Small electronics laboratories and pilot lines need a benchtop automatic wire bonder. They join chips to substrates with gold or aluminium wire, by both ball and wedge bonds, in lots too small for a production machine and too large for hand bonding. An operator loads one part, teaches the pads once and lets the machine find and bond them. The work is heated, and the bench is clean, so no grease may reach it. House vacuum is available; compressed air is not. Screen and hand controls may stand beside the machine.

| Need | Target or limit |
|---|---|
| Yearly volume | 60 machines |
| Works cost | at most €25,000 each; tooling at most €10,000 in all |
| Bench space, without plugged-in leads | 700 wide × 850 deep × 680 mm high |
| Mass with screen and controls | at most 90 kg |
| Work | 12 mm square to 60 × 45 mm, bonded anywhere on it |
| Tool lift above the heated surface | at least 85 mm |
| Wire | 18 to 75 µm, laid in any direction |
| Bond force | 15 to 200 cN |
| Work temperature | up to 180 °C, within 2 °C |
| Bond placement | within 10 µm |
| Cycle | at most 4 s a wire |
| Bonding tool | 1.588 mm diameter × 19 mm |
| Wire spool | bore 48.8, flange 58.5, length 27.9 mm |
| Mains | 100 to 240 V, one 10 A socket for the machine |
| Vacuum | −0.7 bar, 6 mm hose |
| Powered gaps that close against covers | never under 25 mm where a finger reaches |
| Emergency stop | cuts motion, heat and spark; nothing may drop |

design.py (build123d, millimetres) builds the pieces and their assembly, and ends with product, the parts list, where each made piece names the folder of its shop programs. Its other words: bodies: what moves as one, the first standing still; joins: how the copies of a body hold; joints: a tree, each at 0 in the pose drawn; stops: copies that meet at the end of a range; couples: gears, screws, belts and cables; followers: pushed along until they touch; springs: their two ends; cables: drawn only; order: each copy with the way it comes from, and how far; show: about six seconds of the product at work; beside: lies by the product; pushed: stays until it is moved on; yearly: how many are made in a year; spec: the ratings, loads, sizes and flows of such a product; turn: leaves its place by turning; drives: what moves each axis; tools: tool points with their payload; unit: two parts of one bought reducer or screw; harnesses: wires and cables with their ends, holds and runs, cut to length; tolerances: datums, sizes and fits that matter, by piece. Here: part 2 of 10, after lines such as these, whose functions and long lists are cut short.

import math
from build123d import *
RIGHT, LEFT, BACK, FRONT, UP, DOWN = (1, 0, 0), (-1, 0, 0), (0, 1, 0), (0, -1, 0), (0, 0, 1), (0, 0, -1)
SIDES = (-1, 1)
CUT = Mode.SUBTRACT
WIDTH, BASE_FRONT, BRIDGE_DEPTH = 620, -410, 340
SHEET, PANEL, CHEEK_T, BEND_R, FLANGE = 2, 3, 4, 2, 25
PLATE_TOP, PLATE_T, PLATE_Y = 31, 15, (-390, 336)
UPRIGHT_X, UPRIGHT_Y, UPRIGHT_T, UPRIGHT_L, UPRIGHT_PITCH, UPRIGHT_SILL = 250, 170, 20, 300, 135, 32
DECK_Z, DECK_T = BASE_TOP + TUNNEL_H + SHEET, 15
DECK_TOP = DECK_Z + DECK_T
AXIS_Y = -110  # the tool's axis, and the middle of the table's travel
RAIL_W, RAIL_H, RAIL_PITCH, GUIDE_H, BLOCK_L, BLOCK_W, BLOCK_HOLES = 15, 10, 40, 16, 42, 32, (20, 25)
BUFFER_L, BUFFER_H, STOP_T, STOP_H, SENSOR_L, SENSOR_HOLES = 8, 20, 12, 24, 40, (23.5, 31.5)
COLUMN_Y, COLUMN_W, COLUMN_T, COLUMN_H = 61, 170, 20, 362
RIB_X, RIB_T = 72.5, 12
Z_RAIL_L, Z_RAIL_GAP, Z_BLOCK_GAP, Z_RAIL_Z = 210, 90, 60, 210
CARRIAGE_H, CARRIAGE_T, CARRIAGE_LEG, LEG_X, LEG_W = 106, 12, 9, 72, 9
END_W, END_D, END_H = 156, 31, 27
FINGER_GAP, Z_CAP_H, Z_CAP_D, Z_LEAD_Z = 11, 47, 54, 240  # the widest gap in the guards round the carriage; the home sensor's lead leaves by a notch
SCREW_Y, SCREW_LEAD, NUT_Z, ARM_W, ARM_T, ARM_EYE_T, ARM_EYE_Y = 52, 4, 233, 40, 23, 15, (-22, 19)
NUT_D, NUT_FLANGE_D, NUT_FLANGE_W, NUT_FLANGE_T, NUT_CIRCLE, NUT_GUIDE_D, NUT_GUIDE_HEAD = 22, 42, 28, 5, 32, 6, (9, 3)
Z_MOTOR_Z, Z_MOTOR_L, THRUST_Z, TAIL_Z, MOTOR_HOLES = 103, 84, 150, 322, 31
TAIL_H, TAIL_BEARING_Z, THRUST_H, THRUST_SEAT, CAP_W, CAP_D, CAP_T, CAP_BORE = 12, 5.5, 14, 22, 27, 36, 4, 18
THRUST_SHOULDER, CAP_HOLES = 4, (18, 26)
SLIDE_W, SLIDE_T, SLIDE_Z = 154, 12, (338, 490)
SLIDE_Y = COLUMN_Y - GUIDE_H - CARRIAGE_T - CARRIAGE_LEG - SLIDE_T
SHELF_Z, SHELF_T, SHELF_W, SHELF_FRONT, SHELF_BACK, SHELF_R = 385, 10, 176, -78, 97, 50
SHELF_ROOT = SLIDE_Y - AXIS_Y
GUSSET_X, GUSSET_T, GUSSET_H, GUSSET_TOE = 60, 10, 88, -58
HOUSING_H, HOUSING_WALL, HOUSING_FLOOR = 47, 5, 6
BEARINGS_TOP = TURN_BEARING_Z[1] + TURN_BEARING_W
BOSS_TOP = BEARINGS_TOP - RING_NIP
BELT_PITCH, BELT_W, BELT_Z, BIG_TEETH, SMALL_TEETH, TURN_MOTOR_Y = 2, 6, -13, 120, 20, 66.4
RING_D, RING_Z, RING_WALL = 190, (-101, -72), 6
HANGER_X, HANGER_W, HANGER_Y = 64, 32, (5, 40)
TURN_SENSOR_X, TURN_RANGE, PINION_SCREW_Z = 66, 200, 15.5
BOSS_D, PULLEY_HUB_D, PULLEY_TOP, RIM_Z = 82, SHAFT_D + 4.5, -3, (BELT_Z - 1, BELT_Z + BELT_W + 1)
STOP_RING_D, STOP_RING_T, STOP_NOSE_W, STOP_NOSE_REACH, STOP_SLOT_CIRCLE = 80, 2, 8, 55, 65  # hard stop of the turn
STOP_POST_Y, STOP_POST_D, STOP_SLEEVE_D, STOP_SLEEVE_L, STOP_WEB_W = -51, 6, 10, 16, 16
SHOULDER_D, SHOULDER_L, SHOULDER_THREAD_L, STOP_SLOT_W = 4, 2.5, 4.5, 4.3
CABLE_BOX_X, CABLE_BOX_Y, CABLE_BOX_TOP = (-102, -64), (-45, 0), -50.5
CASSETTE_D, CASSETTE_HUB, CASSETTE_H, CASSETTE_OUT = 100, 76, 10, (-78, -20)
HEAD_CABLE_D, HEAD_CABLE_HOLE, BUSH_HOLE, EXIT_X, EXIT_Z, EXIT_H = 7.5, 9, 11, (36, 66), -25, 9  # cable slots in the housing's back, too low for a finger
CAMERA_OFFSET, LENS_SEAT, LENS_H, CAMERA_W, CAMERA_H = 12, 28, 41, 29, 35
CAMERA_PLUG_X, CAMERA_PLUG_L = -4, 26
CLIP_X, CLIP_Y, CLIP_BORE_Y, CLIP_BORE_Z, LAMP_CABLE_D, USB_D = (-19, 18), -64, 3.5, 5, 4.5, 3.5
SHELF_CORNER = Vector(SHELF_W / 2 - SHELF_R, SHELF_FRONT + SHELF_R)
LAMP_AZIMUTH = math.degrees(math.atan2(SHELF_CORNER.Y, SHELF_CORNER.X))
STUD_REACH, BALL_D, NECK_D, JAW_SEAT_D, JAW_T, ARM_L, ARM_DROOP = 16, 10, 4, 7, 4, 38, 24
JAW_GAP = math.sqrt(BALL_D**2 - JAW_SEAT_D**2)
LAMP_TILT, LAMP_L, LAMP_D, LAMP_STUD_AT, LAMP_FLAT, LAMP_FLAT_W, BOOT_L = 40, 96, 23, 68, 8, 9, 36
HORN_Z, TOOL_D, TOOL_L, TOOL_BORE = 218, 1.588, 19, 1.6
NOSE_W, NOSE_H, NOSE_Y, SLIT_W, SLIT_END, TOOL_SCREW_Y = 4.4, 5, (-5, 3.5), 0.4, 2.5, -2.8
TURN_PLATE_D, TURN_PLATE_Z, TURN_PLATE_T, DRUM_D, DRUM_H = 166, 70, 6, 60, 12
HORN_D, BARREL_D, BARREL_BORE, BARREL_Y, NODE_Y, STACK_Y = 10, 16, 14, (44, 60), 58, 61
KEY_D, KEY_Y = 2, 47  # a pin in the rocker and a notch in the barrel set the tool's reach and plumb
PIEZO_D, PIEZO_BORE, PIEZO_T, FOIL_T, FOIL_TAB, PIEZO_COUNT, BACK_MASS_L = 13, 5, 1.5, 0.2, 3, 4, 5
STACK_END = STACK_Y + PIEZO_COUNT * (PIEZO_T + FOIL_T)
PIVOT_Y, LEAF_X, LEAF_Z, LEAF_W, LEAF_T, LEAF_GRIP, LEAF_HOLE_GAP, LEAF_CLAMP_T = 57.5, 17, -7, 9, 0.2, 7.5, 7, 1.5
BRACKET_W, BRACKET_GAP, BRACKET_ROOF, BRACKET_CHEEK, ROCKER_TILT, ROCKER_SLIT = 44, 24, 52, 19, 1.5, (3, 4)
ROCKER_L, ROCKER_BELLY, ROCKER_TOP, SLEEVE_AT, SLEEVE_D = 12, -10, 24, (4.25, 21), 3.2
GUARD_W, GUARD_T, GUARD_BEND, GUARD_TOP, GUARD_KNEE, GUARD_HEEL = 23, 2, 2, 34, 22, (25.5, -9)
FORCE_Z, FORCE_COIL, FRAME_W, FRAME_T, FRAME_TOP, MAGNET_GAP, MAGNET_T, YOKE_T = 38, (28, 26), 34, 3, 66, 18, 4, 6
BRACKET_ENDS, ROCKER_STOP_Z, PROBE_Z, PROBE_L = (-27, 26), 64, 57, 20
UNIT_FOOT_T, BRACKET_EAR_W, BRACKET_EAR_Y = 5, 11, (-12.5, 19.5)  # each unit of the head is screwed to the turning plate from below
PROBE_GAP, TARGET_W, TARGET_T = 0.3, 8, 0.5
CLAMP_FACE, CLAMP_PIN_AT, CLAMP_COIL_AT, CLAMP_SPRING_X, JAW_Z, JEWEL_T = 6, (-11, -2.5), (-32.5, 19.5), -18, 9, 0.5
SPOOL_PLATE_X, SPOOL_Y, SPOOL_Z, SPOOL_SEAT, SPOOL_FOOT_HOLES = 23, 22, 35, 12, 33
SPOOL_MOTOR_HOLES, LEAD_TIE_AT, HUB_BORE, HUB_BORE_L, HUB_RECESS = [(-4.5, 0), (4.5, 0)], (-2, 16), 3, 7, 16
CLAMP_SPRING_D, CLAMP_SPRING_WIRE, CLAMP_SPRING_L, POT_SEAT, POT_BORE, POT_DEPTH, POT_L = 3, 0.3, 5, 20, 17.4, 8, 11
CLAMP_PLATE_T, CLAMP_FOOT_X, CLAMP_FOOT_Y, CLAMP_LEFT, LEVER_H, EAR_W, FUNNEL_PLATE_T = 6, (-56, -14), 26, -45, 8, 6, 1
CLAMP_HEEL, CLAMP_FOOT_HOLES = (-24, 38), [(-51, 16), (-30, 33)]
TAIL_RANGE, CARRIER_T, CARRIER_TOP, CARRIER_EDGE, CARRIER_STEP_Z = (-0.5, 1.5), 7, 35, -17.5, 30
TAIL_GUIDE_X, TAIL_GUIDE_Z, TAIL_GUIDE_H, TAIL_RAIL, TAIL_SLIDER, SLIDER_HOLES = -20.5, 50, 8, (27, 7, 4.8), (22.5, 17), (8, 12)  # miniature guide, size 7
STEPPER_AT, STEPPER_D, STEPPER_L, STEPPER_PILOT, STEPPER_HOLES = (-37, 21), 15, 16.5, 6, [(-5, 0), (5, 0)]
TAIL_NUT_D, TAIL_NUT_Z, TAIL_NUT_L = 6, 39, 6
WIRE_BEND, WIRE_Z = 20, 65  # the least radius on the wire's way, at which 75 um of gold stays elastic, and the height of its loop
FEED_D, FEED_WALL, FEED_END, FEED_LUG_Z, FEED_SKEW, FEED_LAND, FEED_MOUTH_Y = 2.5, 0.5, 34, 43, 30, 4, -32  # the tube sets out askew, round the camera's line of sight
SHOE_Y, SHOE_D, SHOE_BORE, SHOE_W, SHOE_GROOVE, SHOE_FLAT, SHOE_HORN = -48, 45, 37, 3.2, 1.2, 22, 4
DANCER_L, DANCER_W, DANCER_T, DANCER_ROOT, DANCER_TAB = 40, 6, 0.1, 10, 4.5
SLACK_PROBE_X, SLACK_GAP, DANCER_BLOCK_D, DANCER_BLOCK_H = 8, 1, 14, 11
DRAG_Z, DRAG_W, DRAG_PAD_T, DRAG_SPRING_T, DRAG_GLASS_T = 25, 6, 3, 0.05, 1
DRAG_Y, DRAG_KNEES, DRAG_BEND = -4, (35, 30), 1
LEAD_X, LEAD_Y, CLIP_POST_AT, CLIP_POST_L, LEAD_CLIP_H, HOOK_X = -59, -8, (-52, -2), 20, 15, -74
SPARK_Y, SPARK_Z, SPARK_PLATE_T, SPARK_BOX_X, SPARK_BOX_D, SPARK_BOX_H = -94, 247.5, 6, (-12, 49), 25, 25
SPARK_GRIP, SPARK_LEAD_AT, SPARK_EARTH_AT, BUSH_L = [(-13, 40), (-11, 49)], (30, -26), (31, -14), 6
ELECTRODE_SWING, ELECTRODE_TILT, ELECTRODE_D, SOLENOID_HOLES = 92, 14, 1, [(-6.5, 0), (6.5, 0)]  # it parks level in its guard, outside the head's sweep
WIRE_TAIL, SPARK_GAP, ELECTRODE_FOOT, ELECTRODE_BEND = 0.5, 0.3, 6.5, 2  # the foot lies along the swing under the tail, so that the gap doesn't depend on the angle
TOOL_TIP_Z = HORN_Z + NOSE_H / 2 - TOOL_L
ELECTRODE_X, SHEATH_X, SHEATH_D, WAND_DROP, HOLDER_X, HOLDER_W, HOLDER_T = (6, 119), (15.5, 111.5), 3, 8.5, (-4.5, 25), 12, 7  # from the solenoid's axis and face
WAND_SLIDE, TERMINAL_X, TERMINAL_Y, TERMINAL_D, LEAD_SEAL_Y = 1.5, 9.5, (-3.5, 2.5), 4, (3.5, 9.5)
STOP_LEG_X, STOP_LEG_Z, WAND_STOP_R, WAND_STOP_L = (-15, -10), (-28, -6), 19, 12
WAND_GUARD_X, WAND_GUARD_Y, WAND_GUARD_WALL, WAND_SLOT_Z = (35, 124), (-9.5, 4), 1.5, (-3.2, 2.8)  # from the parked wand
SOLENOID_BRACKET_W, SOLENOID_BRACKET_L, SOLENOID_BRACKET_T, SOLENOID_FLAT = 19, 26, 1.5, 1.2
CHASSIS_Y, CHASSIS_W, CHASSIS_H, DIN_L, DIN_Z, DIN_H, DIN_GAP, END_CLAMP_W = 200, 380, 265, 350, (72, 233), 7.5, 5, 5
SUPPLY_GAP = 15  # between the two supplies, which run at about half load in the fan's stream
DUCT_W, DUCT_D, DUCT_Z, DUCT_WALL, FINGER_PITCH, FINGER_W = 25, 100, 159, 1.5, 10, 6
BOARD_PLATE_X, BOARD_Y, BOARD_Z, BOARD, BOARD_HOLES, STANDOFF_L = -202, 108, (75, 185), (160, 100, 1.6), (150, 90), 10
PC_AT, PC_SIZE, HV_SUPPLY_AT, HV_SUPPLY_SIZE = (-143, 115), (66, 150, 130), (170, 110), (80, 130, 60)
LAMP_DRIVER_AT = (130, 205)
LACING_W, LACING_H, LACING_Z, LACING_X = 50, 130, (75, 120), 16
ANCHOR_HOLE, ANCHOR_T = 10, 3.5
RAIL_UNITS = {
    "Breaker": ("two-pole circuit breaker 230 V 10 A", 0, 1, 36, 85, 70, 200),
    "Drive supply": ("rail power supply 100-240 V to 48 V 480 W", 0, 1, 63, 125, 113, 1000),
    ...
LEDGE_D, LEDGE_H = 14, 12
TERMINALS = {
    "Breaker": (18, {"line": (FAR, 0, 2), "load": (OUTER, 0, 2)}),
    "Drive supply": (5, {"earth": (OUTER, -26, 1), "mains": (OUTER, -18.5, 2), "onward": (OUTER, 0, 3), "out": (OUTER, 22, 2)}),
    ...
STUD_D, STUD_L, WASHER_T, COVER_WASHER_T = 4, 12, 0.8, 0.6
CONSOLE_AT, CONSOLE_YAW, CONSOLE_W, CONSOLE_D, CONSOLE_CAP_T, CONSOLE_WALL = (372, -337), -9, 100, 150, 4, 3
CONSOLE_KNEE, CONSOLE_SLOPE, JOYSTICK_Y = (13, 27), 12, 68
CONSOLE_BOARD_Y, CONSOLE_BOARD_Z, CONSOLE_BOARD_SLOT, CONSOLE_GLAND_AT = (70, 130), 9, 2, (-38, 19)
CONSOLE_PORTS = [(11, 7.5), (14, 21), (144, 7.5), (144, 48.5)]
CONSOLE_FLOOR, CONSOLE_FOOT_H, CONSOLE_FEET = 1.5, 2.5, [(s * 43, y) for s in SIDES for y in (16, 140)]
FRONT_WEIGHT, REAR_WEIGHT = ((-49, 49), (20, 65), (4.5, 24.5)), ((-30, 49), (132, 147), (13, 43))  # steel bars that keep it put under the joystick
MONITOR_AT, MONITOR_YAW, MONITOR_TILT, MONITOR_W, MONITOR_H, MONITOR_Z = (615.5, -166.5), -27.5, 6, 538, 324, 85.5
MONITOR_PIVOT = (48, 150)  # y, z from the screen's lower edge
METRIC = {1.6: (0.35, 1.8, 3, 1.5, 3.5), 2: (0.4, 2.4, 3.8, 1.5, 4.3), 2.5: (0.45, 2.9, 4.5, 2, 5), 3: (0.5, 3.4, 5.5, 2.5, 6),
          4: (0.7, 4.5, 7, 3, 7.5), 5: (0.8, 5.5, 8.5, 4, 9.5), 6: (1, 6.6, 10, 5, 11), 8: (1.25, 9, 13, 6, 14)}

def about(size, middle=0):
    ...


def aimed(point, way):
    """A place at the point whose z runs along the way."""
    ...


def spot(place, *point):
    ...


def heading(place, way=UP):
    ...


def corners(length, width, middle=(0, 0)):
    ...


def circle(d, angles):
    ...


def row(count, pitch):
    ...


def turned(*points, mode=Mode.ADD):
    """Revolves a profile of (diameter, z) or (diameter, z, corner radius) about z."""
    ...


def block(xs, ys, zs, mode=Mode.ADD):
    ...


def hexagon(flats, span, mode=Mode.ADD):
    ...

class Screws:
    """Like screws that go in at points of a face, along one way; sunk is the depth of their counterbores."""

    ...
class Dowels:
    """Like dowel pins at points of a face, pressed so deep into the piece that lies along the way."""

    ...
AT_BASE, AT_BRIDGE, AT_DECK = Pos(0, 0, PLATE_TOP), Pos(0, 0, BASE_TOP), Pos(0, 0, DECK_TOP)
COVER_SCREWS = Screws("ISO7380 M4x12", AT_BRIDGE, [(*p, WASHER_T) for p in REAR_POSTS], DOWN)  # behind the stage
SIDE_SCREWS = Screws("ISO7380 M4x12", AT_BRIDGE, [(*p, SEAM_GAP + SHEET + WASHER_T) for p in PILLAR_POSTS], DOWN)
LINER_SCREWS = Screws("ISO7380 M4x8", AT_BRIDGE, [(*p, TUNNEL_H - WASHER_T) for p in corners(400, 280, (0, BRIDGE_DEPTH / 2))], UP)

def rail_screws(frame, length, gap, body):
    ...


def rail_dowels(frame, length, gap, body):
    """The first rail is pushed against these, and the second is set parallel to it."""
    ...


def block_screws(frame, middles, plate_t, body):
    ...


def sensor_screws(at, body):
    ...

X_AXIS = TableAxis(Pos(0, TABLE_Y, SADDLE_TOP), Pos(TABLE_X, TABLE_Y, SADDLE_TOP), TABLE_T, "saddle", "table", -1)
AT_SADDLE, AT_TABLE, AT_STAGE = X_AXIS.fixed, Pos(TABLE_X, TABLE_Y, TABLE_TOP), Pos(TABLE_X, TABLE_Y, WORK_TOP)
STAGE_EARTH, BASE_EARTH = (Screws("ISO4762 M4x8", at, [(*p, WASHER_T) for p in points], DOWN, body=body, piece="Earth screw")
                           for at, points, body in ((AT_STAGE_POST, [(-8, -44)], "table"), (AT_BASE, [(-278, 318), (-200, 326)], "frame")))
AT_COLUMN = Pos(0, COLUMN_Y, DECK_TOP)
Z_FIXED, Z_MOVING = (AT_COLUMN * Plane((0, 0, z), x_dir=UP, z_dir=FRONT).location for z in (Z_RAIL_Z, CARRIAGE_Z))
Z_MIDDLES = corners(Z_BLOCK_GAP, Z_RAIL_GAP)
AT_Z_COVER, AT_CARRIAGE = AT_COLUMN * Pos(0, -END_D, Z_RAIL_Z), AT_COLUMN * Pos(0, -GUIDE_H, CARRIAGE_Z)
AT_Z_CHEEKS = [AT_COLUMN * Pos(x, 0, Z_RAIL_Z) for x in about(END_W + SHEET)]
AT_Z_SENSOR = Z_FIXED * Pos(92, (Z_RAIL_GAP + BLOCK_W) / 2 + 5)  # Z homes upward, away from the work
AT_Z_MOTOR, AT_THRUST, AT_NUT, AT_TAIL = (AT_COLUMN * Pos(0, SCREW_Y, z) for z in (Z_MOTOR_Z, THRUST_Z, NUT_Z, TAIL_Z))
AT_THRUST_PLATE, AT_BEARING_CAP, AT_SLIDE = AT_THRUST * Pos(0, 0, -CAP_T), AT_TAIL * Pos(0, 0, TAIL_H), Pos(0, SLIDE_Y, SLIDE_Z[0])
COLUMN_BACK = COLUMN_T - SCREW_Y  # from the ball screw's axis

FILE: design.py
COLUMN_DOWELS = Dowels("6x20", AT_COLUMN, [(x, COLUMN_T / 2, 0) for x in about(100)], UP, 10)
RIB_SCREWS = Screws("ISO4762 M6x20", AT_COLUMN, [(s * RIB_X, 0, z) for s in SIDES for z in (45, 150, 255)], BACK, 11)
Z_RAIL_SCREWS, Z_SENSOR_SCREWS = rail_screws(Z_FIXED, Z_RAIL_L, Z_RAIL_GAP, "frame"), sensor_screws(AT_Z_SENSOR, "frame")
Z_RAIL_DOWELS = rail_dowels(Z_FIXED, Z_RAIL_L, Z_RAIL_GAP, "frame")
Z_BLOCK_SCREWS = block_screws(Z_MOVING, Z_MIDDLES, CARRIAGE_T, "slide")
END_SCREWS = Screws("ISO4762 M5x35", AT_Z_COVER, [(x, 0, z) for x, z in corners(64, Z_RAIL_L + END_H)], BACK, 6)
Z_COVER_SCREWS = Screws("ISO7380 M3x6", AT_Z_COVER, [(x, -SHEET, z) for x, z in corners(146, Z_RAIL_L + END_H) + corners(110, Z_RAIL_L + 9)], BACK)
Z_CHEEK_SCREWS = [Screws("ISO4762 M3x10", at, [(s * 1.5 * SHEET, *p) for p in corners(10, Z_RAIL_L + END_H, (-12, 0))], (-s, 0, 0)) for at, s in zip(AT_Z_CHEEKS, SIDES)]
ARM_SCREWS = Screws("ISO4762 M5x16", AT_COLUMN, [(x, -GUIDE_H - CARRIAGE_T, NUT_Z - ARM_T / 2) for x in about(22)], BACK, 5.5, "slide")
NUT_GUIDES = circle(NUT_CIRCLE, (150, 330))
NUT_SCREWS = Screws("ISO4762 M4x12", AT_NUT, [(*p, -ARM_T - NUT_FLANGE_T) for p in NUT_GUIDES], UP, body="slide")
DRIVE_SCREWS = Screws("ISO4762 M4x20", AT_Z_MOTOR, [(x, COLUMN_BACK + 10, z) for x, z in corners(54, 36, (0, 32))], FRONT)
Z_MOTOR_SCREWS = Screws("ISO4762 M3x12", AT_Z_MOTOR, [(*p, 8) for p in corners(MOTOR_HOLES, MOTOR_HOLES)], DOWN)
THRUST_SCREWS = Screws("ISO4762 M3x20", AT_THRUST, [(*p, THRUST_H + THRUST_SHOULDER) for p in corners(*CAP_HOLES)], DOWN, 2)
TAIL_CAP_SCREWS = Screws("ISO4762 M3x8", AT_BEARING_CAP, [(*p, CAP_T) for p in corners(*CAP_HOLES)], DOWN, 2)
TAIL_SCREWS = Screws("ISO4762 M4x25", AT_TAIL, [(x, -SCREW_Y, 6) for x in about(24)], BACK, 4.5)
SLIDE_SCREWS = Screws("ISO4762 M4x16", AT_SLIDE, [(s * LEG_X, 0, z) for s in SIDES for z in (14, 80)], BACK, 4.5, "slide")
SLIDE_DOWELS = Dowels("3x12", AT_SLIDE, [(s * LEG_X, SLIDE_T, SHELF_Z + SHELF_T / 2 - SLIDE_Z[0]) for s in SIDES], BACK, 6, "slide")  # behind the shelf

AT_SHELF = Pos(0, AXIS_Y, SHELF_Z)
AT_GUSSETS = [AT_SHELF * Pos(s * GUSSET_X, 0, SHELF_T) for s in SIDES]
AT_RING, AT_BOSS, AT_BEARINGS = (AT_SHELF * Pos(0, 0, z) for z in (RING_Z[1], BOSS_TOP, BEARINGS_TOP))
AT_HANGERS = [AT_RING * Pos(s * HANGER_X, HANGER_Y[0], 0) for s in SIDES]
AT_TURN_MOTOR, AT_STOP_RING = AT_BOSS * Pos(0, TURN_MOTOR_Y, 0), AT_SHELF * Pos(0, 0, RIM_Z[1])
AT_TURN_SENSOR = AT_SHELF * Plane((TURN_SENSOR_X, HANGER_Y[0], -HOUSING_H - SENSOR_L - 1), x_dir=DOWN, z_dir=FRONT).location
AT_CASSETTE = AT_RING * Pos(0, 0, -RING_WALL)
AT_CABLE_BOX = AT_RING * Pos(CABLE_BOX_X[1], 0, 0)
AT_CABLE_LID = AT_SHELF * Pos(CABLE_BOX_X[1], 0, CABLE_BOX_TOP)
AT_CABLE_BUSH = AT_SHELF * Pos(*CASSETTE_OUT, CABLE_BOX_TOP)
AT_LENS = AT_SHELF * Pos(0, -CAMERA_OFFSET, SHELF_T)
AT_CAMERA = AT_LENS * Pos(0, 0, LENS_H)
AT_CAMERA_PLUG = AT_CAMERA * Pos(CAMERA_PLUG_X, 0, CAMERA_H)
AT_CLIPS = [AT_SHELF * Pos(x, CLIP_Y, SHELF_T) for x in CLIP_X]
SHELF_POINTS = [(x, SHELF_T / 2) for x in row(3, 40)] + [(s * GUSSET_X, z) for s in SIDES for z in (45, 80)]
SHELF_SCREWS = Screws("ISO4762 M4x16", AT_SHELF, [(x, SHELF_ROOT + SLIDE_T, z) for x, z in SHELF_POINTS], FRONT, 4.5, "slide")
GUSSET_SCREWS = Screws("ISO4762 M4x12", AT_SHELF, [(s * GUSSET_X, y, 0) for s in SIDES for y in (-25, 85)], UP, 5, "slide")
HOUSING_BOSSES = [(s * x, y) for s in SIDES for x, y in ((36, SHELF_FRONT + 8), (SHELF_W / 2 - 8, SHELF_BACK - 10))]
HOUSING_SCREWS = Screws("ISO4762 M4x16", AT_SHELF, [(*p, SHELF_T) for p in HOUSING_BOSSES], DOWN, 4.5, "slide")
HOUSING_DOWELS = Dowels("3x12", AT_SHELF, [(27.5, SHELF_FRONT + 8, 0), (4.5 - SHELF_W / 2, SHELF_BACK - 16.5, 0)], DOWN, 7, "slide")
SLIDE_EARTH = Screws("ISO4762 M4x8", AT_SHELF, [(74, 45, HOUSING_FLOOR - HOUSING_H + WASHER_T)], DOWN, body="slide", piece="Earth screw")
EARTHING_SCREWS = [STAGE_EARTH, BASE_EARTH, SIDE_SCREWS, LINER_SCREWS, COVER_SCREWS, SLIDE_EARTH]  # each on a toothed washer
RETAINER_SCREWS = Screws("ISO10642 M3x10", AT_BEARINGS, [(*p, 3) for p in circle(73.5, range(45, 360, 90))], DOWN, body="slide")
PULLEY_SCREWS = Screws("ISO10642 M3x10", AT_SHELF, [(*p, PULLEY_TOP) for p in circle(43.5, range(0, 360, 90))], DOWN, body="head")
STOP_RING_SCREWS = Screws(f"DIN923 M3x{SHOULDER_L}", AT_STOP_RING, [(x, 0, SHOULDER_L) for x in about(STOP_SLOT_CIRCLE)], DOWN, body="head")
STOP_POST = Dowels(f"{STOP_POST_D}x30", AT_BOSS, [(0, STOP_POST_Y, 0)], DOWN, 12, "slide")
TURN_MOTOR_SCREWS = Screws("ISO10642 M3x6", AT_TURN_MOTOR, [(*p, 3) for p in corners(MOTOR_HOLES, MOTOR_HOLES)], DOWN, body="slide")
MOTOR_BOSS_X = about(62)
MOTOR_PLATE_SCREWS = Screws("ISO4762 M4x12", AT_TURN_MOTOR, [(x, 0, 3) for x in MOTOR_BOSS_X], DOWN, body="slide")
PINION_SCREW = Screws("ISO4026 M3x5", AT_TURN_MOTOR, [(8, 0, PINION_SCREW_Z)], LEFT, 1, "turn motor")
HANGER_SCREWS = Screws("ISO4762 M4x35", AT_RING, [(*p, -RING_WALL) for p in corners(2 * HANGER_X, 14, (0, 27))], UP, 1.5, "slide")
TURN_SENSOR_SCREWS = sensor_screws(AT_TURN_SENSOR, "slide")
CABLE_BOX_SCREWS = Screws("ISO10642 M3x30", AT_CABLE_LID, [(-5, y, PANEL) for y in (-40, -5)], DOWN, body="slide")
CASSETTE_HOLES = circle(CASSETTE_D - 10, (90, 225, 315))
CASSETTE_SCREWS = Screws("ISO10642 M3x12", AT_RING, [(*p, 0) for p in CASSETTE_HOLES], DOWN, body="slide")
LENS_SCREW = Screws("ISO4026 M6x10", AT_LENS, [(0, -LENS_SEAT / 2 - 12, -SHELF_T / 2)], BACK, 2, "slide")

LAMP_SIDES = ("left", "right")
AT_CORNERS = [AT_SHELF * Rot(0, 0, a) * Pos(SHELF_CORNER.length + SHELF_R - 0.5, 0, SHELF_T / 2) for a in (180 - LAMP_AZIMUTH, LAMP_AZIMUTH)]
AT_ARMS = [at * Pos(STUD_REACH, 0, 0) * Rot(0, ARM_DROOP, 0) for at in AT_CORNERS]
AT_LAMPS = [at * Pos(ARM_L, 0, 0) * Rot(0, LAMP_TILT - ARM_DROOP, 0) * Pos(STUD_REACH + LAMP_FLAT, 0, -LAMP_STUD_AT) for at in AT_ARMS]
JAW_SCREWS = [Screws("ISO4762 M3x20", at, [(ARM_L / 2, s * (JAW_GAP / 2 + JAW_T), 0)], (0, -s, 0), body=f"{side} arm") for at, s, side in zip(AT_ARMS, SIDES, LAMP_SIDES)]

AT_HEAD = Pos(0, AXIS_Y, HORN_Z)
AT_TURN_PLATE, AT_HORN = AT_HEAD * Pos(0, 0, TURN_PLATE_Z), AT_HEAD * aimed((0, 0, 0), BACK)
AT_PIVOT = AT_HEAD * Pos(0, PIVOT_Y, 0)
AT_FOILS = [AT_HORN * Pos(0, 0, STACK_Y + PIEZO_T + k * (PIEZO_T + FOIL_T)) * Rot(0, 0, 30 * (-1) ** k) for k in range(PIEZO_COUNT)]
AT_PROBE_TARGET = AT_PIVOT * aimed((0, -FRAME_W / 2, PROBE_Z), FRONT)
AT_PROBE = AT_PROBE_TARGET * Pos(0, 0, TARGET_T + PROBE_GAP)
AT_LEAVES = [AT_PIVOT * Pos(s * LEAF_X, 0, LEAF_Z - LEAF_T) for s in SIDES]
AT_LEAF_CLAMPS = [at * Pos(0, k * LEAF_GRIP, -LEAF_CLAMP_T) for k in SIDES for at in AT_LEAVES]
AT_FORCE = AT_PIVOT * Pos(0, 0, FORCE_Z)
AT_SLEEVE = AT_PIVOT * aimed((SLEEVE_AT[0], -LEAF_GRIP - ROCKER_L / 2, SLEEVE_AT[1]), BACK)
AT_YOKES = [AT_FORCE * aimed((s * BRACKET_GAP / 2, 0, 0), (-s, 0, 0)) for s in SIDES]
AT_CLAMP_COIL = AT_HEAD * aimed((CLAMP_COIL_AT[0], -JEWEL_T, CLAMP_COIL_AT[1]), BACK)
AT_CLAMP_POT = AT_CLAMP_COIL * Pos(0, 0, JEWEL_T + CLAMP_FACE + CARRIER_T - POT_L)
AT_TAIL_SLIDER = AT_HEAD * Plane((TAIL_GUIDE_X, CLAMP_FACE + CLAMP_PLATE_T, TAIL_GUIDE_Z), x_dir=UP, z_dir=BACK).location
AT_TAIL_RAIL = AT_TAIL_SLIDER * Pos(sum(TAIL_RANGE) / 2, 0)
AT_STEPPER, AT_TAIL_NUT = (AT_HEAD * Pos(*STEPPER_AT, z) for z in (CARRIER_STEP_Z, TAIL_NUT_Z))
AT_FUNNEL = AT_HEAD * Pos(0, 0, JAW_Z + LEVER_H / 2)
AT_DRAG, AT_DRAG_SPRING = AT_HEAD * aimed((0, 0, DRAG_Z), BACK), AT_HEAD * Pos(0, DRAG_Y, 0)
AT_SPOOL_PLATE = AT_HEAD * Pos(SPOOL_PLATE_X, SPOOL_Y, SPOOL_Z)
AT_SPOOL = AT_SPOOL_PLATE * aimed((0, 0, 0), RIGHT)
FEED_KNEE = circle(2 * (WIRE_BEND * (1 + math.tan(math.radians(FEED_SKEW / 2))) + FEED_LAND), [FEED_SKEW - 90])[0]
FEED_PATH = [(0, 0, FEED_END), (0, 0, WIRE_Z), (*FEED_KNEE, WIRE_Z), (FEED_KNEE[0], FEED_MOUTH_Y, WIRE_Z)]
AT_SHOE = AT_HEAD * Pos(FEED_KNEE[0] + WIRE_BEND, SHOE_Y, WIRE_Z)
AT_DANCER = AT_SHOE * Pos(-DANCER_L, -SHOE_FLAT)
AT_SLACK_PROBE = AT_DANCER * aimed((SLACK_PROBE_X, SLACK_GAP, 0), BACK)
AT_LEAD_CLIP = AT_TURN_PLATE * Pos(*CLIP_POST_AT, -CLIP_POST_L)
ROCKER_THROW = (ROCKER_STOP_Z + 1 - LEAF_Z) * math.tan(math.radians(ROCKER_TILT))
TURN_PLATE_SCREWS = Screws("ISO4762 M3x16", AT_TURN_PLATE, [(*p, 0) for p in circle(44, (110, 230, 335))], UP, 3.5, "head")
HOME_MARK = Screws("ISO7380 M4x6 10.9", AT_TURN_PLATE, [(TURN_SENSOR_X, 0, TURN_PLATE_T)], DOWN, body="head")  # its steel head passes 0.8 under the sensor
BRACKET_SCREWS = Screws("ISO4762 M3x10", AT_TURN_PLATE, [(*p, -UNIT_FOOT_T) for p in corners(BRACKET_W + BRACKET_EAR_W, 22, (0, PIVOT_Y + sum(BRACKET_EAR_Y) / 2))], UP, body="head")
BRACKET_DOWELS = Dowels("3x12", AT_TURN_PLATE, [(s * LEAF_X, PIVOT_Y, 0) for s in SIDES], DOWN, 7, "head")
TOOL_SCREW = Screws("ISO4762 M1.6x4", AT_HEAD, [(NOSE_W / 2, TOOL_SCREW_Y, 0)], LEFT, body="rocker")  # tightened dry to 0.15 N m
STACK_BOLT = Screws("ISO4762 M4x20 12.9", AT_HEAD, [(0, STACK_END + BACK_MASS_L, 0)], FRONT, body="rocker", piece="Stack bolt")  # 4 kN, for 35 MPa on the rings
BARREL_SCREW = Screws("ISO4762 M2.5x14", AT_PIVOT, [(11.2, -LEAF_GRIP, LEAF_Z)], UP, 3.5, "rocker")  # a key reaches it from below, beside the leaf
BARREL_KEY = Dowels(f"{KEY_D}x4", AT_HEAD, [(0, KEY_Y, ROCKER_BELLY)], UP, -ROCKER_BELLY - BARREL_BORE / 2, "rocker")
LEAF_DOWELS = [Dowels(f"{KEY_D}x4", AT_PIVOT, [(s * LEAF_X, k * LEAF_GRIP, LEAF_Z) for s in SIDES], UP, 3, body) for k, body in zip(SIDES, ("rocker", "head"))]
FRAME_SCREWS = Screws("ISO4762 M2x8", AT_PIVOT, [(-FRAME_T / 2, y, 17) for y in about(6, -LEAF_GRIP)], RIGHT, body="rocker")
LEAF_SCREWS = [Screws("ISO4762 M2x6", AT_PIVOT, [(*p, LEAF_Z - LEAF_T - LEAF_CLAMP_T) for p in corners(2 * LEAF_X, LEAF_HOLE_GAP, (0, k * LEAF_GRIP))], UP, body=body)
               for k, body in zip(SIDES, ("rocker", "head"))]
GUARD_SCREWS = Screws("ISO4762 M2x6", AT_PIVOT, [(s * LEAF_X, BRACKET_CHEEK + GUARD_T, GUARD_TOP - 4) for s in SIDES], FRONT, body="head")
YOKE_SCREWS = [Screws("ISO4762 M3x12", at, [(x, 0, (BRACKET_GAP - BRACKET_W) / 2) for x in about(MAGNET_GAP)], UP, 3.2, "head") for at in AT_YOKES]
ROCKER_STOPS = [Screws("ISO4026 M3x12", AT_PIVOT, [(0, k * (FRAME_W / 2 + 12 + gap), ROCKER_STOP_Z)], (0, -k, 0), body="head") for k, gap in zip(SIDES, (0, ROCKER_THROW))]
CLAMP_BRACKET_SCREWS = Screws("ISO4762 M3x10", AT_TURN_PLATE, [(*p, -UNIT_FOOT_T) for p in CLAMP_FOOT_HOLES], UP, body="head")
TAIL_RAIL_SCREWS = Screws("ISO4762 M2x6", AT_TAIL_RAIL, [(x, 0, TAIL_RAIL[2]) for x in about(15)], DOWN, 2.3, "head")
SLIDER_SCREWS = Screws("ISO4762 M2x6", AT_TAIL_SLIDER, [(*p, CLAMP_FOOT_Y - CLAMP_FACE - CLAMP_PLATE_T) for p in corners(*SLIDER_HOLES)], DOWN, 2, "carrier")
STEPPER_SCREWS = Screws("ISO4762 M1.6x4", AT_STEPPER, [(*p, CARRIER_TOP - CARRIER_STEP_Z) for p in STEPPER_HOLES], DOWN, 3, "carrier")
CARRIER_STOP = Screws("ISO4762 M2x10", AT_HEAD, [(-13, CLAMP_FACE, CARRIER_STEP_Z + TAIL_RANGE[0] - 1)], BACK, body="head")
LEVER_SCREWS = Screws("ISO4762 M2x12", AT_HEAD, [(x, CLAMP_FACE + CARRIER_T, JAW_Z) for x in (-14, -7)], FRONT, body="carrier")
FUNNEL_SCREW = Screws("ISO4762 M1.6x4", AT_FUNNEL, [(-3.5, 3, FUNNEL_PLATE_T)], DOWN, body="carrier")
DRAG_SCREW = Screws("ISO4762 M2x6", AT_HEAD, [(-5, DRAG_Y - DRAG_SPRING_T, FEED_LUG_Z)], BACK, body="head")
RETURN_SCREW = Screws("ISO4762 M2x6", AT_HEAD, [(-31, CLAMP_FACE + CARRIER_T, 5)], FRONT, body="carrier")  # the spark returns through wire, jaw and this lug
SPOOL_PLATE_SCREWS = [Screws("ISO4762 M3x10", AT_TURN_PLATE, [(SPOOL_PLATE_X + 3, y, -UNIT_FOOT_T)], UP, body="head") for y in about(SPOOL_FOOT_HOLES, SPOOL_Y)]
SPOOL_MOTOR_SCREWS = Screws("ISO4762 M1.6x4", AT_SPOOL, [(*p, 6) for p in SPOOL_MOTOR_HOLES], DOWN, 4, "head")
HUB_SCREW = Screws("ISO4026 M2x3", AT_SPOOL, [(0, -4.5, 8)], BACK, 0.5, "spool")
DANCER_BLOCK_SCREWS = Screws("ISO4762 M3x16", AT_DANCER, [(x, 10.5, TURN_PLATE_Z - WIRE_Z - DANCER_BLOCK_H) for x in about(8, -2)], UP, body="head")
DANCER_SCREWS = Screws("ISO4762 M2x4", AT_DANCER, [(x, -DANCER_T, 0) for x in about(5, -DANCER_ROOT / 2)], BACK, body="head")
LEAD_CLIP_SCREW = Screws("ISO4762 M3x20", AT_LEAD_CLIP, [(0, 0, -LEAD_CLIP_H)], UP, body="head")

AT_SPARK = Pos(0, AXIS_Y + SPARK_Y, SPARK_Z)
AT_ELECTRODE_TIP = Pos(0, AXIS_Y, TOOL_TIP_Z - WIRE_TAIL - SPARK_GAP - ELECTRODE_D / 2) * Rot(180 - ELECTRODE_TILT, 0, 0)  # when it has swung in
AT_SOLENOID = AT_ELECTRODE_TIP * Pos(0, ELECTRODE_X[1], -WAND_DROP)
AT_ELECTRODE = AT_SOLENOID * Pos(0, 0, WAND_DROP)
AT_WAND_GUARD, AT_TERMINAL = Pos(AT_ELECTRODE.position), AT_ELECTRODE * aimed((TERMINAL_X, 0, 0), BACK)
WAND_STOP_AT = spot(AT_SPARK.inverse() * AT_ELECTRODE * Rot(0, 0, -ELECTRODE_SWING), WAND_STOP_R, -HOLDER_W / 2 - 0.04, 0)  # the rim of the screw's tip touches the holder
AT_LEAD_BUSH = AT_SPARK * aimed((*SPARK_LEAD_AT, -SPARK_BOX_H / 2), DOWN)
AT_SPARK_SOCKET = AT_SPARK * aimed((SPARK_BOX_X[1], -SPARK_PLATE_T - SPARK_BOX_D / 2, 2), RIGHT)
SPARK_SCREWS = Screws("ISO4762 M3x10", AT_SPARK, [(x, -SPARK_PLATE_T, 53.5) for x in about(15)], BACK, body="slide")
SPARK_DOWELS = Dowels("3x8", AT_SPARK, [(x, 0, 44) for x in about(12)], FRONT, 4.5, "slide")
SPARK_BOX_SCREWS = Screws("ISO10642 M2.5x12", AT_SPARK, [(16, 0, 9), (40, 0, -9)], FRONT, body="slide")
SOLENOID_SCREWS = Screws("ISO4762 M2x4", AT_SOLENOID, [(*p, SOLENOID_BRACKET_T) for p in SOLENOID_HOLES], DOWN, body="slide")
SOLENOID_BRACKET_SCREWS = Screws("ISO7380 M3x6", AT_SPARK, [(x, SOLENOID_BRACKET_T, -4) for x in about(10)], FRONT, body="slide")
HANGER_EARTH = Screws("ISO7380 M3x6", AT_SPARK, [(6, -SPARK_PLATE_T - COVER_WASHER_T, 27)], BACK, body="slide")
RING_EARTH = Screws("ISO7380 M3x6", AT_SHELF, [(*p, RING_Z[0] - COVER_WASHER_T) for p in circle(RING_D - RING_WALL, (293,))], UP, body="slide")
SHAFT_SCREW = Screws("ISO4026 M2x3", AT_ELECTRODE, [(0, HOLDER_W / 2, 0)], FRONT, HOLDER_W / 2 - SOLENOID_FLAT - 3, "electrode")  # on the shaft's flat
SHEATH_SCREW = Screws("ISO4026 M2x3", AT_ELECTRODE, [(21, HOLDER_W / 2, 0)], FRONT, (HOLDER_W - SHEATH_D) / 2 - 3, "electrode")
TERMINAL_SCREW = Screws("ISO4026 M2x3", AT_TERMINAL, [(0, 0, TERMINAL_Y[0])], UP, body="electrode")
WAND_STOP = Screws(f"ISO4026 M3x{WAND_STOP_L}", AT_SPARK * Pos(WAND_STOP_AT), [(-WAND_STOP_L, 0, 0)], RIGHT, body="slide")
WAND_GUARD_SCREWS = Screws("ISO4762 M2.5x14", AT_WAND_GUARD, [(x, -6, WAND_SLOT_Z[0] - WAND_GUARD_WALL) for x in (39, 45.5)], UP, 2.5, "slide")

AT_CHASSIS, AT_BOARD_PLATE = AT_DECK * Pos(0, CHASSIS_Y, 0), AT_DECK * Pos(BOARD_PLATE_X, BOARD_Y, 0)
AT_DIN_RAILS = [AT_CHASSIS * Pos(0, PANEL, z) for z in DIN_Z]
AT_DUCT = AT_CHASSIS * Pos(0, PANEL, DUCT_Z)
AT_BOARDS = [AT_BOARD_PLATE * aimed((-STANDOFF_L, 0, z), LEFT) for z in BOARD_Z]

AT_PC, AT_HV_SUPPLY = AT_DECK * Pos(*PC_AT), AT_DECK * Pos(*HV_SUPPLY_AT)
AT_LACING_BARS = [AT_DECK * Pos(-UPRIGHT_X - UPRIGHT_T / 2, 228) * Rot(0, 0, -90), AT_DECK * Pos(234, 215)]
AT_LAMP_DRIVER = AT_DECK * aimed((BOARD_PLATE_X, *LAMP_DRIVER_AT), RIGHT)
CHASSIS_SCREWS = Screws("ISO7380 M4x12", AT_CHASSIS, [(x, 17, PANEL) for x in row(3, 150)], DOWN)
DIN_SCREWS = Screws("ISO7380 M4x8", AT_CHASSIS, [(x, PANEL + 1, z) for z in DIN_Z for x in row(3, 160)], FRONT)
DUCT_SCREWS = Screws("ISO7380 M4x8", AT_DUCT, [(x, DUCT_WALL, 0) for x in row(3, 160)], FRONT)
BOARD_PLATE_SCREWS = Screws("ISO7380 M4x12", AT_BOARD_PLATE, [(-22, y, PANEL) for y in about(120)], DOWN)
BOARD_SCREWS = [Screws("ISO7380 M3x6", at, [(*p, BOARD[2]) for p in corners(*BOARD_HOLES)], DOWN) for at in AT_BOARDS]
PC_SCREWS, HV_SUPPLY_SCREWS = (Screws("ISO7380 M4x8", at, [(*p, 2) for p in corners(size[0] + 12, size[1] - 40)], DOWN) for at, size in ((AT_PC, PC_SIZE), (AT_HV_SUPPLY, HV_SUPPLY_SIZE)))
LACING_SCREWS = [Screws("ISO7380 M4x12", at, [(x, 14, PANEL) for x in about(28)], DOWN) for at in AT_LACING_BARS]
LAMP_DRIVER_SCREWS = Screws("ISO7380 M3x6", AT_LAMP_DRIVER, [(0, y, 2) for y in about(50)], DOWN)


def rail_unit_places():
    places, free = {}, [END_CLAMP_W - DIN_L / 2] * len(DIN_Z)
    for name, (_, rail, count, width, *_) in RAIL_UNITS.items():
        places[name] = [AT_DIN_RAILS[rail] * Pos(free[rail] + k * (width + DIN_GAP) + width / 2, DIN_H, 0) for k in range(count)]
        free[rail] += count * (width + (SUPPLY_GAP if name == "Drive supply" else DIN_GAP))
    return places, [at * Pos(x + END_CLAMP_W / 2, DIN_H, 0) for at, end in zip(AT_DIN_RAILS, free) for x in (-DIN_L / 2, end - DIN_GAP)]


def terminal_place(name, group):
    """The middle of a group of terminals on its unit, and 1 if the wires leave upward, -1 if downward."""
    _, rail, _, _, height, depth, _ = RAIL_UNITS[name]
    (toward, behind), x, _ = TERMINALS[name][1][group]
    side = -toward * SIDES[rail]
    return (x, depth - behind, side * (height / 2 - LEDGE_H)), side


AT_RAIL_UNITS, AT_END_CLAMPS = rail_unit_places()
# name: the copy that it is pressed into, place on its face, the way that face looks, the sheet's thickness
EARTH_STUDS = {
    **{f"to {name}": ("Chassis-1", spot(AT_CHASSIS, s * CHASSIS_W / 2, 16, z), (s, 0, 0), PANEL)
       for name, s, z in (("base", -1, 25), ("inlet", -1, 55), ("rear", -1, 85), ("supplies", -1, 115), ("lid", -1, 200), ("stage", 1, 25), ("front", 1, 55))},
    "base back": ("Base back-1", (-120, PLATE_Y[1], 58), FRONT, PANEL),
    "front": ("Front panel-1", (100, PANEL, 276), BACK, PANEL),
    "rear": ("Rear panel-1", (-260, BRIDGE_DEPTH - PANEL, 310), FRONT, PANEL),
    "lid": ("Lid back-1", (-260, BRIDGE_DEPTH - PANEL, 455), FRONT, PANEL),
    **{f"to {name}": ("Chassis-1", spot(AT_CHASSIS, x, 0, z), FRONT, PANEL) for name, x, z in (("spark", 100, 108), ("slide", 50, 196))},
}
AT_EARTH_STUDS = {name: aimed(at, face) for name, (_, at, face, _) in EARTH_STUDS.items()}
PILLAR_X, PILLAR_TIE_Z = UPRIGHT_X + UPRIGHT_T / 2, DECK_Z - 12
# name: the copy that it sits on, place, the way that face looks, the way of the cable
TIE_MOUNTS = {
    "y base": ("Base plate-1", (-24, 26, PLATE_TOP), UP, BACK),
    "y corner": ("Base plate-1", (-104, 104, PLATE_TOP), UP, LEFT),
    "y side": ("Base plate-1", (-175, 104, PLATE_TOP), UP, LEFT),
    "y pillar": ("Upright-1", (-PILLAR_X, 177, PILLAR_TIE_Z), LEFT, (0, 0.6, 0.8)),
    "y sill": ("Upright-1", (-UPRIGHT_X, 104, PLATE_TOP + UPRIGHT_SILL), UP, LEFT),
    "x foot": ("Upright-1", (-PILLAR_X, 230, 55), LEFT, (0, 0.6, 0.8)),
    "x saddle": ("Stop block-3", spot(X_AXIS.stops[0], STOP_T, 0, BUFFER_H - ANCHOR_HOLE), LEFT, FRONT),
    "x plate": ("Saddle-1", spot(AT_SADDLE, -112, 32, 0), UP, LEFT),
    "x base": ("Base plate-1", (-286, -140, PLATE_TOP), UP, BACK),
    "x side": ("Base plate-1", (-276, 9, PLATE_TOP), UP, BACK),
    "x corner": ("Base plate-1", (-276, 158, PLATE_TOP), UP, BACK),
    "x pillar": ("Upright-1", (-PILLAR_X, 240, PILLAR_TIE_Z), LEFT, UP),
    "earth pillar": ("Upright-1", (-PILLAR_X, 270, PILLAR_TIE_Z), LEFT, UP),
    "stage pillar": ("Upright-2", (PILLAR_X, 200, PILLAR_TIE_Z), RIGHT, (0, -0.6, -0.8)),
    "z rib": ("Column rib-1", (-RIB_X - RIB_T / 2, 132, 357), LEFT, BACK),
    "z column": ("Column-1", (-COLUMN_W / 2, COLUMN_Y + 12, DECK_TOP + Z_LEAD_Z + 3), LEFT, BACK),
    "lift arm": ("Nut arm-1", spot(AT_NUT, -ARM_W / 2, 8, ARM_EYE_T / 2 - ARM_T), LEFT, DOWN),
    "lift column": ("Column-1", spot(AT_COLUMN, -58, COLUMN_T, 238), BACK, UP),
    "lift rib": ("Column rib-1", (RIB_T / 2 - RIB_X, 125, 374), RIGHT, BACK),
    "lift bend": ("Column rib-1", (RIB_T / 2 - RIB_X, 110, 425), RIGHT, UP),
    "head slide": ("Slide plate-1", (-70, SLIDE_Y, SHELF_Z + EXIT_Z + 4), FRONT, LEFT),
    "turn slide": ("Slide plate-1", (70, SLIDE_Y, SHELF_Z + EXIT_Z + 4), FRONT, RIGHT),
    "head housing": ("Rotary housing-1", spot(AT_SHELF, -60, 58, HOUSING_FLOOR - HOUSING_H), UP, BACK),
    "turn housing": ("Rotary housing-1", spot(AT_SHELF, 60, 58, HOUSING_FLOOR - HOUSING_H), UP, BACK),
    "boards": ("Chassis-1", (-CHASSIS_W / 2, CHASSIS_Y + 16, DECK_TOP + 137), LEFT, FRONT),
    **{f"spark {k}": ("Chassis-1", (x, CHASSIS_Y, DECK_TOP + 137), FRONT, RIGHT) for k, x in enumerate((-165, -60, 45, 135), 1)},
    "spark supply": ("Spark supply-1", spot(AT_HV_SUPPLY, 0, -25, HV_SUPPLY_SIZE[2]), UP, FRONT),
    "head chassis": ("Chassis-1", (-160, CHASSIS_Y, DECK_TOP + 252), FRONT, LEFT),
    "turn window": ("Chassis-1", (25, CHASSIS_Y, DECK_TOP + 180), FRONT, LEFT),
    "turn chassis": ("Chassis-1", (110, CHASSIS_Y, DECK_TOP + 180), FRONT, LEFT),
    "z chassis": ("Chassis-1", (-40, CHASSIS_Y, DECK_TOP + 100), FRONT, UP),
    **{f"usb {k}": ("Chassis-1", (x, CHASSIS_Y, DECK_TOP + 212), FRONT, LEFT) for k, x in enumerate((170, 45, -80), 1)},
    "panel chassis": ("Chassis-1", (CHASSIS_W / 2, CHASSIS_Y + 15, DECK_TOP + 112), RIGHT, DOWN),
    "panel deck": ("Deck-1", (234, 110, DECK_TOP), UP, FRONT),
    "earth rib": ("Column rib-2", (RIB_X + RIB_T / 2, 110, 270), RIGHT, FRONT),
    **{name: ("Lacing bar-1", spot(AT_LACING_BARS[0], s * LACING_X, 0, LACING_Z[0]), LEFT, UP) for name, s in zip(("x bar", "y bar"), SIDES)},
    **{name: ("Lacing bar-2", spot(AT_LACING_BARS[1], 0, PANEL, z), BACK, UP) for name, z in zip(("usb low", "usb high"), LACING_Z)},
    "clamp foot": ("Clamp bracket-1", spot(AT_HEAD, -37.5, CLAMP_FACE + 6, TURN_PLATE_Z - UNIT_FOOT_T), DOWN, BACK),
    "carrier": ("Clamp carrier-1", spot(AT_HEAD, TAIL_GUIDE_X, CLAMP_FOOT_Y, CARRIER_STEP_Z + 7), BACK, DOWN),
}
AT_CONSOLE = Pos(*CONSOLE_AT, CONSOLE_FOOT_H - CONSOLE_FLOOR) * Rot(0, 0, CONSOLE_YAW)
DESK = Pos(0, *CONSOLE_KNEE) * Rot(CONSOLE_SLOPE, 0, 0)
AT_JOYSTICK = AT_CONSOLE * DESK * Pos(0, JOYSTICK_Y)
AT_CONSOLE_CAPS = [AT_CONSOLE * Pos(s * (CONSOLE_W + CONSOLE_CAP_T) / 2, 0, 0) for s in SIDES]
AT_CONSOLE_GLAND = AT_CONSOLE * aimed((CONSOLE_GLAND_AT[0], CONSOLE_D, CONSOLE_GLAND_AT[1]), BACK)
AT_CONSOLE_BOARD = AT_CONSOLE * Pos(0, sum(CONSOLE_BOARD_Y) / 2, CONSOLE_BOARD_Z)
CONSOLE_SCREWS = [Screws("ISO10642 M3x12", at, [(s * CONSOLE_CAP_T / 2, *p) for p in CONSOLE_PORTS], (-s, 0, 0)) for at, s in zip(AT_CONSOLE_CAPS, SIDES)]
FRONT_WEIGHT_SCREWS = Screws("ISO10642 M4x12", AT_CONSOLE, [(x, sum(FRONT_WEIGHT[1]) / 2, CONSOLE_FLOOR) for x in about(60)], UP)
REAR_WEIGHT_SCREWS = Screws("ISO10642 M4x12", AT_CONSOLE, [(x, CONSOLE_D, sum(REAR_WEIGHT[2]) / 2) for x in about(50, sum(REAR_WEIGHT[0]) / 2)], FRONT)
AT_STAND = Pos(*MONITOR_AT) * Rot(0, 0, MONITOR_YAW)
SCREEN = Pos(0, 0, MONITOR_Z) * Rot(-MONITOR_TILT, 0, 0)
AT_MONITOR = AT_STAND * SCREEN
STAND_Y, STAND_D = spot(SCREEN, 0, *MONITOR_PIVOT)[1] + 30, 28
TIE_MOUNTS["stand"] = ("Monitor stand-1", spot(AT_STAND, 0, STAND_Y + STAND_D / 2, 110), heading(AT_STAND, BACK), DOWN)
AT_TIE_MOUNTS = {name: Plane(at, x_dir=along, z_dir=face).location for name, (_, at, face, along) in TIE_MOUNTS.items()}
# The mounts at both ends of each loop that flexes are screwed on. name: body, the side that the screw is on
ANCHORS = {"x base": ("frame", 1), "x saddle": ("saddle", 1), "head slide": ("slide", -1), "turn slide": ("slide", 1), "head chassis": ("frame", 1), "turn chassis": ("frame", 1),
           "lift arm": ("slide", 1), "lift column": ("frame", 1)}
AT_ANCHORS = {name: AT_TIE_MOUNTS[name] * Rot(0, 0, 90 - 90 * s) for name, (_, s) in ANCHORS.items()}
ANCHOR_SCREWS = {name: Screws("ISO7380 M3x6" if TIE_MOUNTS[name][0] == "Chassis-1" else "ISO7380 M3x8", at, [(0, ANCHOR_HOLE, ANCHOR_T)], DOWN, body=ANCHORS[name][0])
                 for name, at in AT_ANCHORS.items()}
STUCK = [name for name in TIE_MOUNTS if name not in ANCHORS]
TIE_COPIES = {name: f"{piece}-{k}" for piece, names in (("Tie mount", STUCK), ("Tie anchor", ANCHORS)) for k, name in enumerate(names, 1)}

# ---------------------------------------------------------------- standard parts


def make_screw(standard):
    kind, size = standard.split()[:2]
    d, length = map(float, size[1:].split("x"))
    _, _, head, key, _ = METRIC[d]
    tip = [(d, 0.12 * d - length), (0.76 * d, -length), (0, -length)]
    with BuildPart() as screw:
        if kind == "ISO4762":
            turned((0, d), (0.9 * head, d), (head, 0.9 * d), (head, 0), (d, 0), *tip)
            hexagon(key, (0.45 * d, d), CUT)
        elif kind == "ISO7380":
            turned((0, 0.55 * d), (0.8 * d, 0.55 * d), (1.9 * d, 0.22 * d, 0.15 * d), (1.9 * d, 0), (d, 0), *tip)
            hexagon(0.64 * d, (0.2 * d, d), CUT)
        elif kind == "ISO10642":
            turned((0, 0), (2.24 * d, 0), (d, -0.62 * d), *tip)
            hexagon(0.64 * d, (-0.44 * d, 0), CUT)
        else:
            turned((0, 0), (d, 0), *tip)
            hexagon(d / 2, (-0.39 * length, 0), CUT)
    return screw.part


def make_shoulder_screw():
    end = -SHOULDER_L - SHOULDER_THREAD_L
    with BuildPart() as screw:  # DIN 923, M3
        turned((0, 1.8), (7, 1.8, 0.4), (7, 0), (SHOULDER_D, 0), (SHOULDER_D, -SHOULDER_L), (3, -SHOULDER_L), (3, end + 0.4), (2.2, end), (0, end))
        block(about(8), about(0.8), (0.9, 2), CUT)
    return screw.part
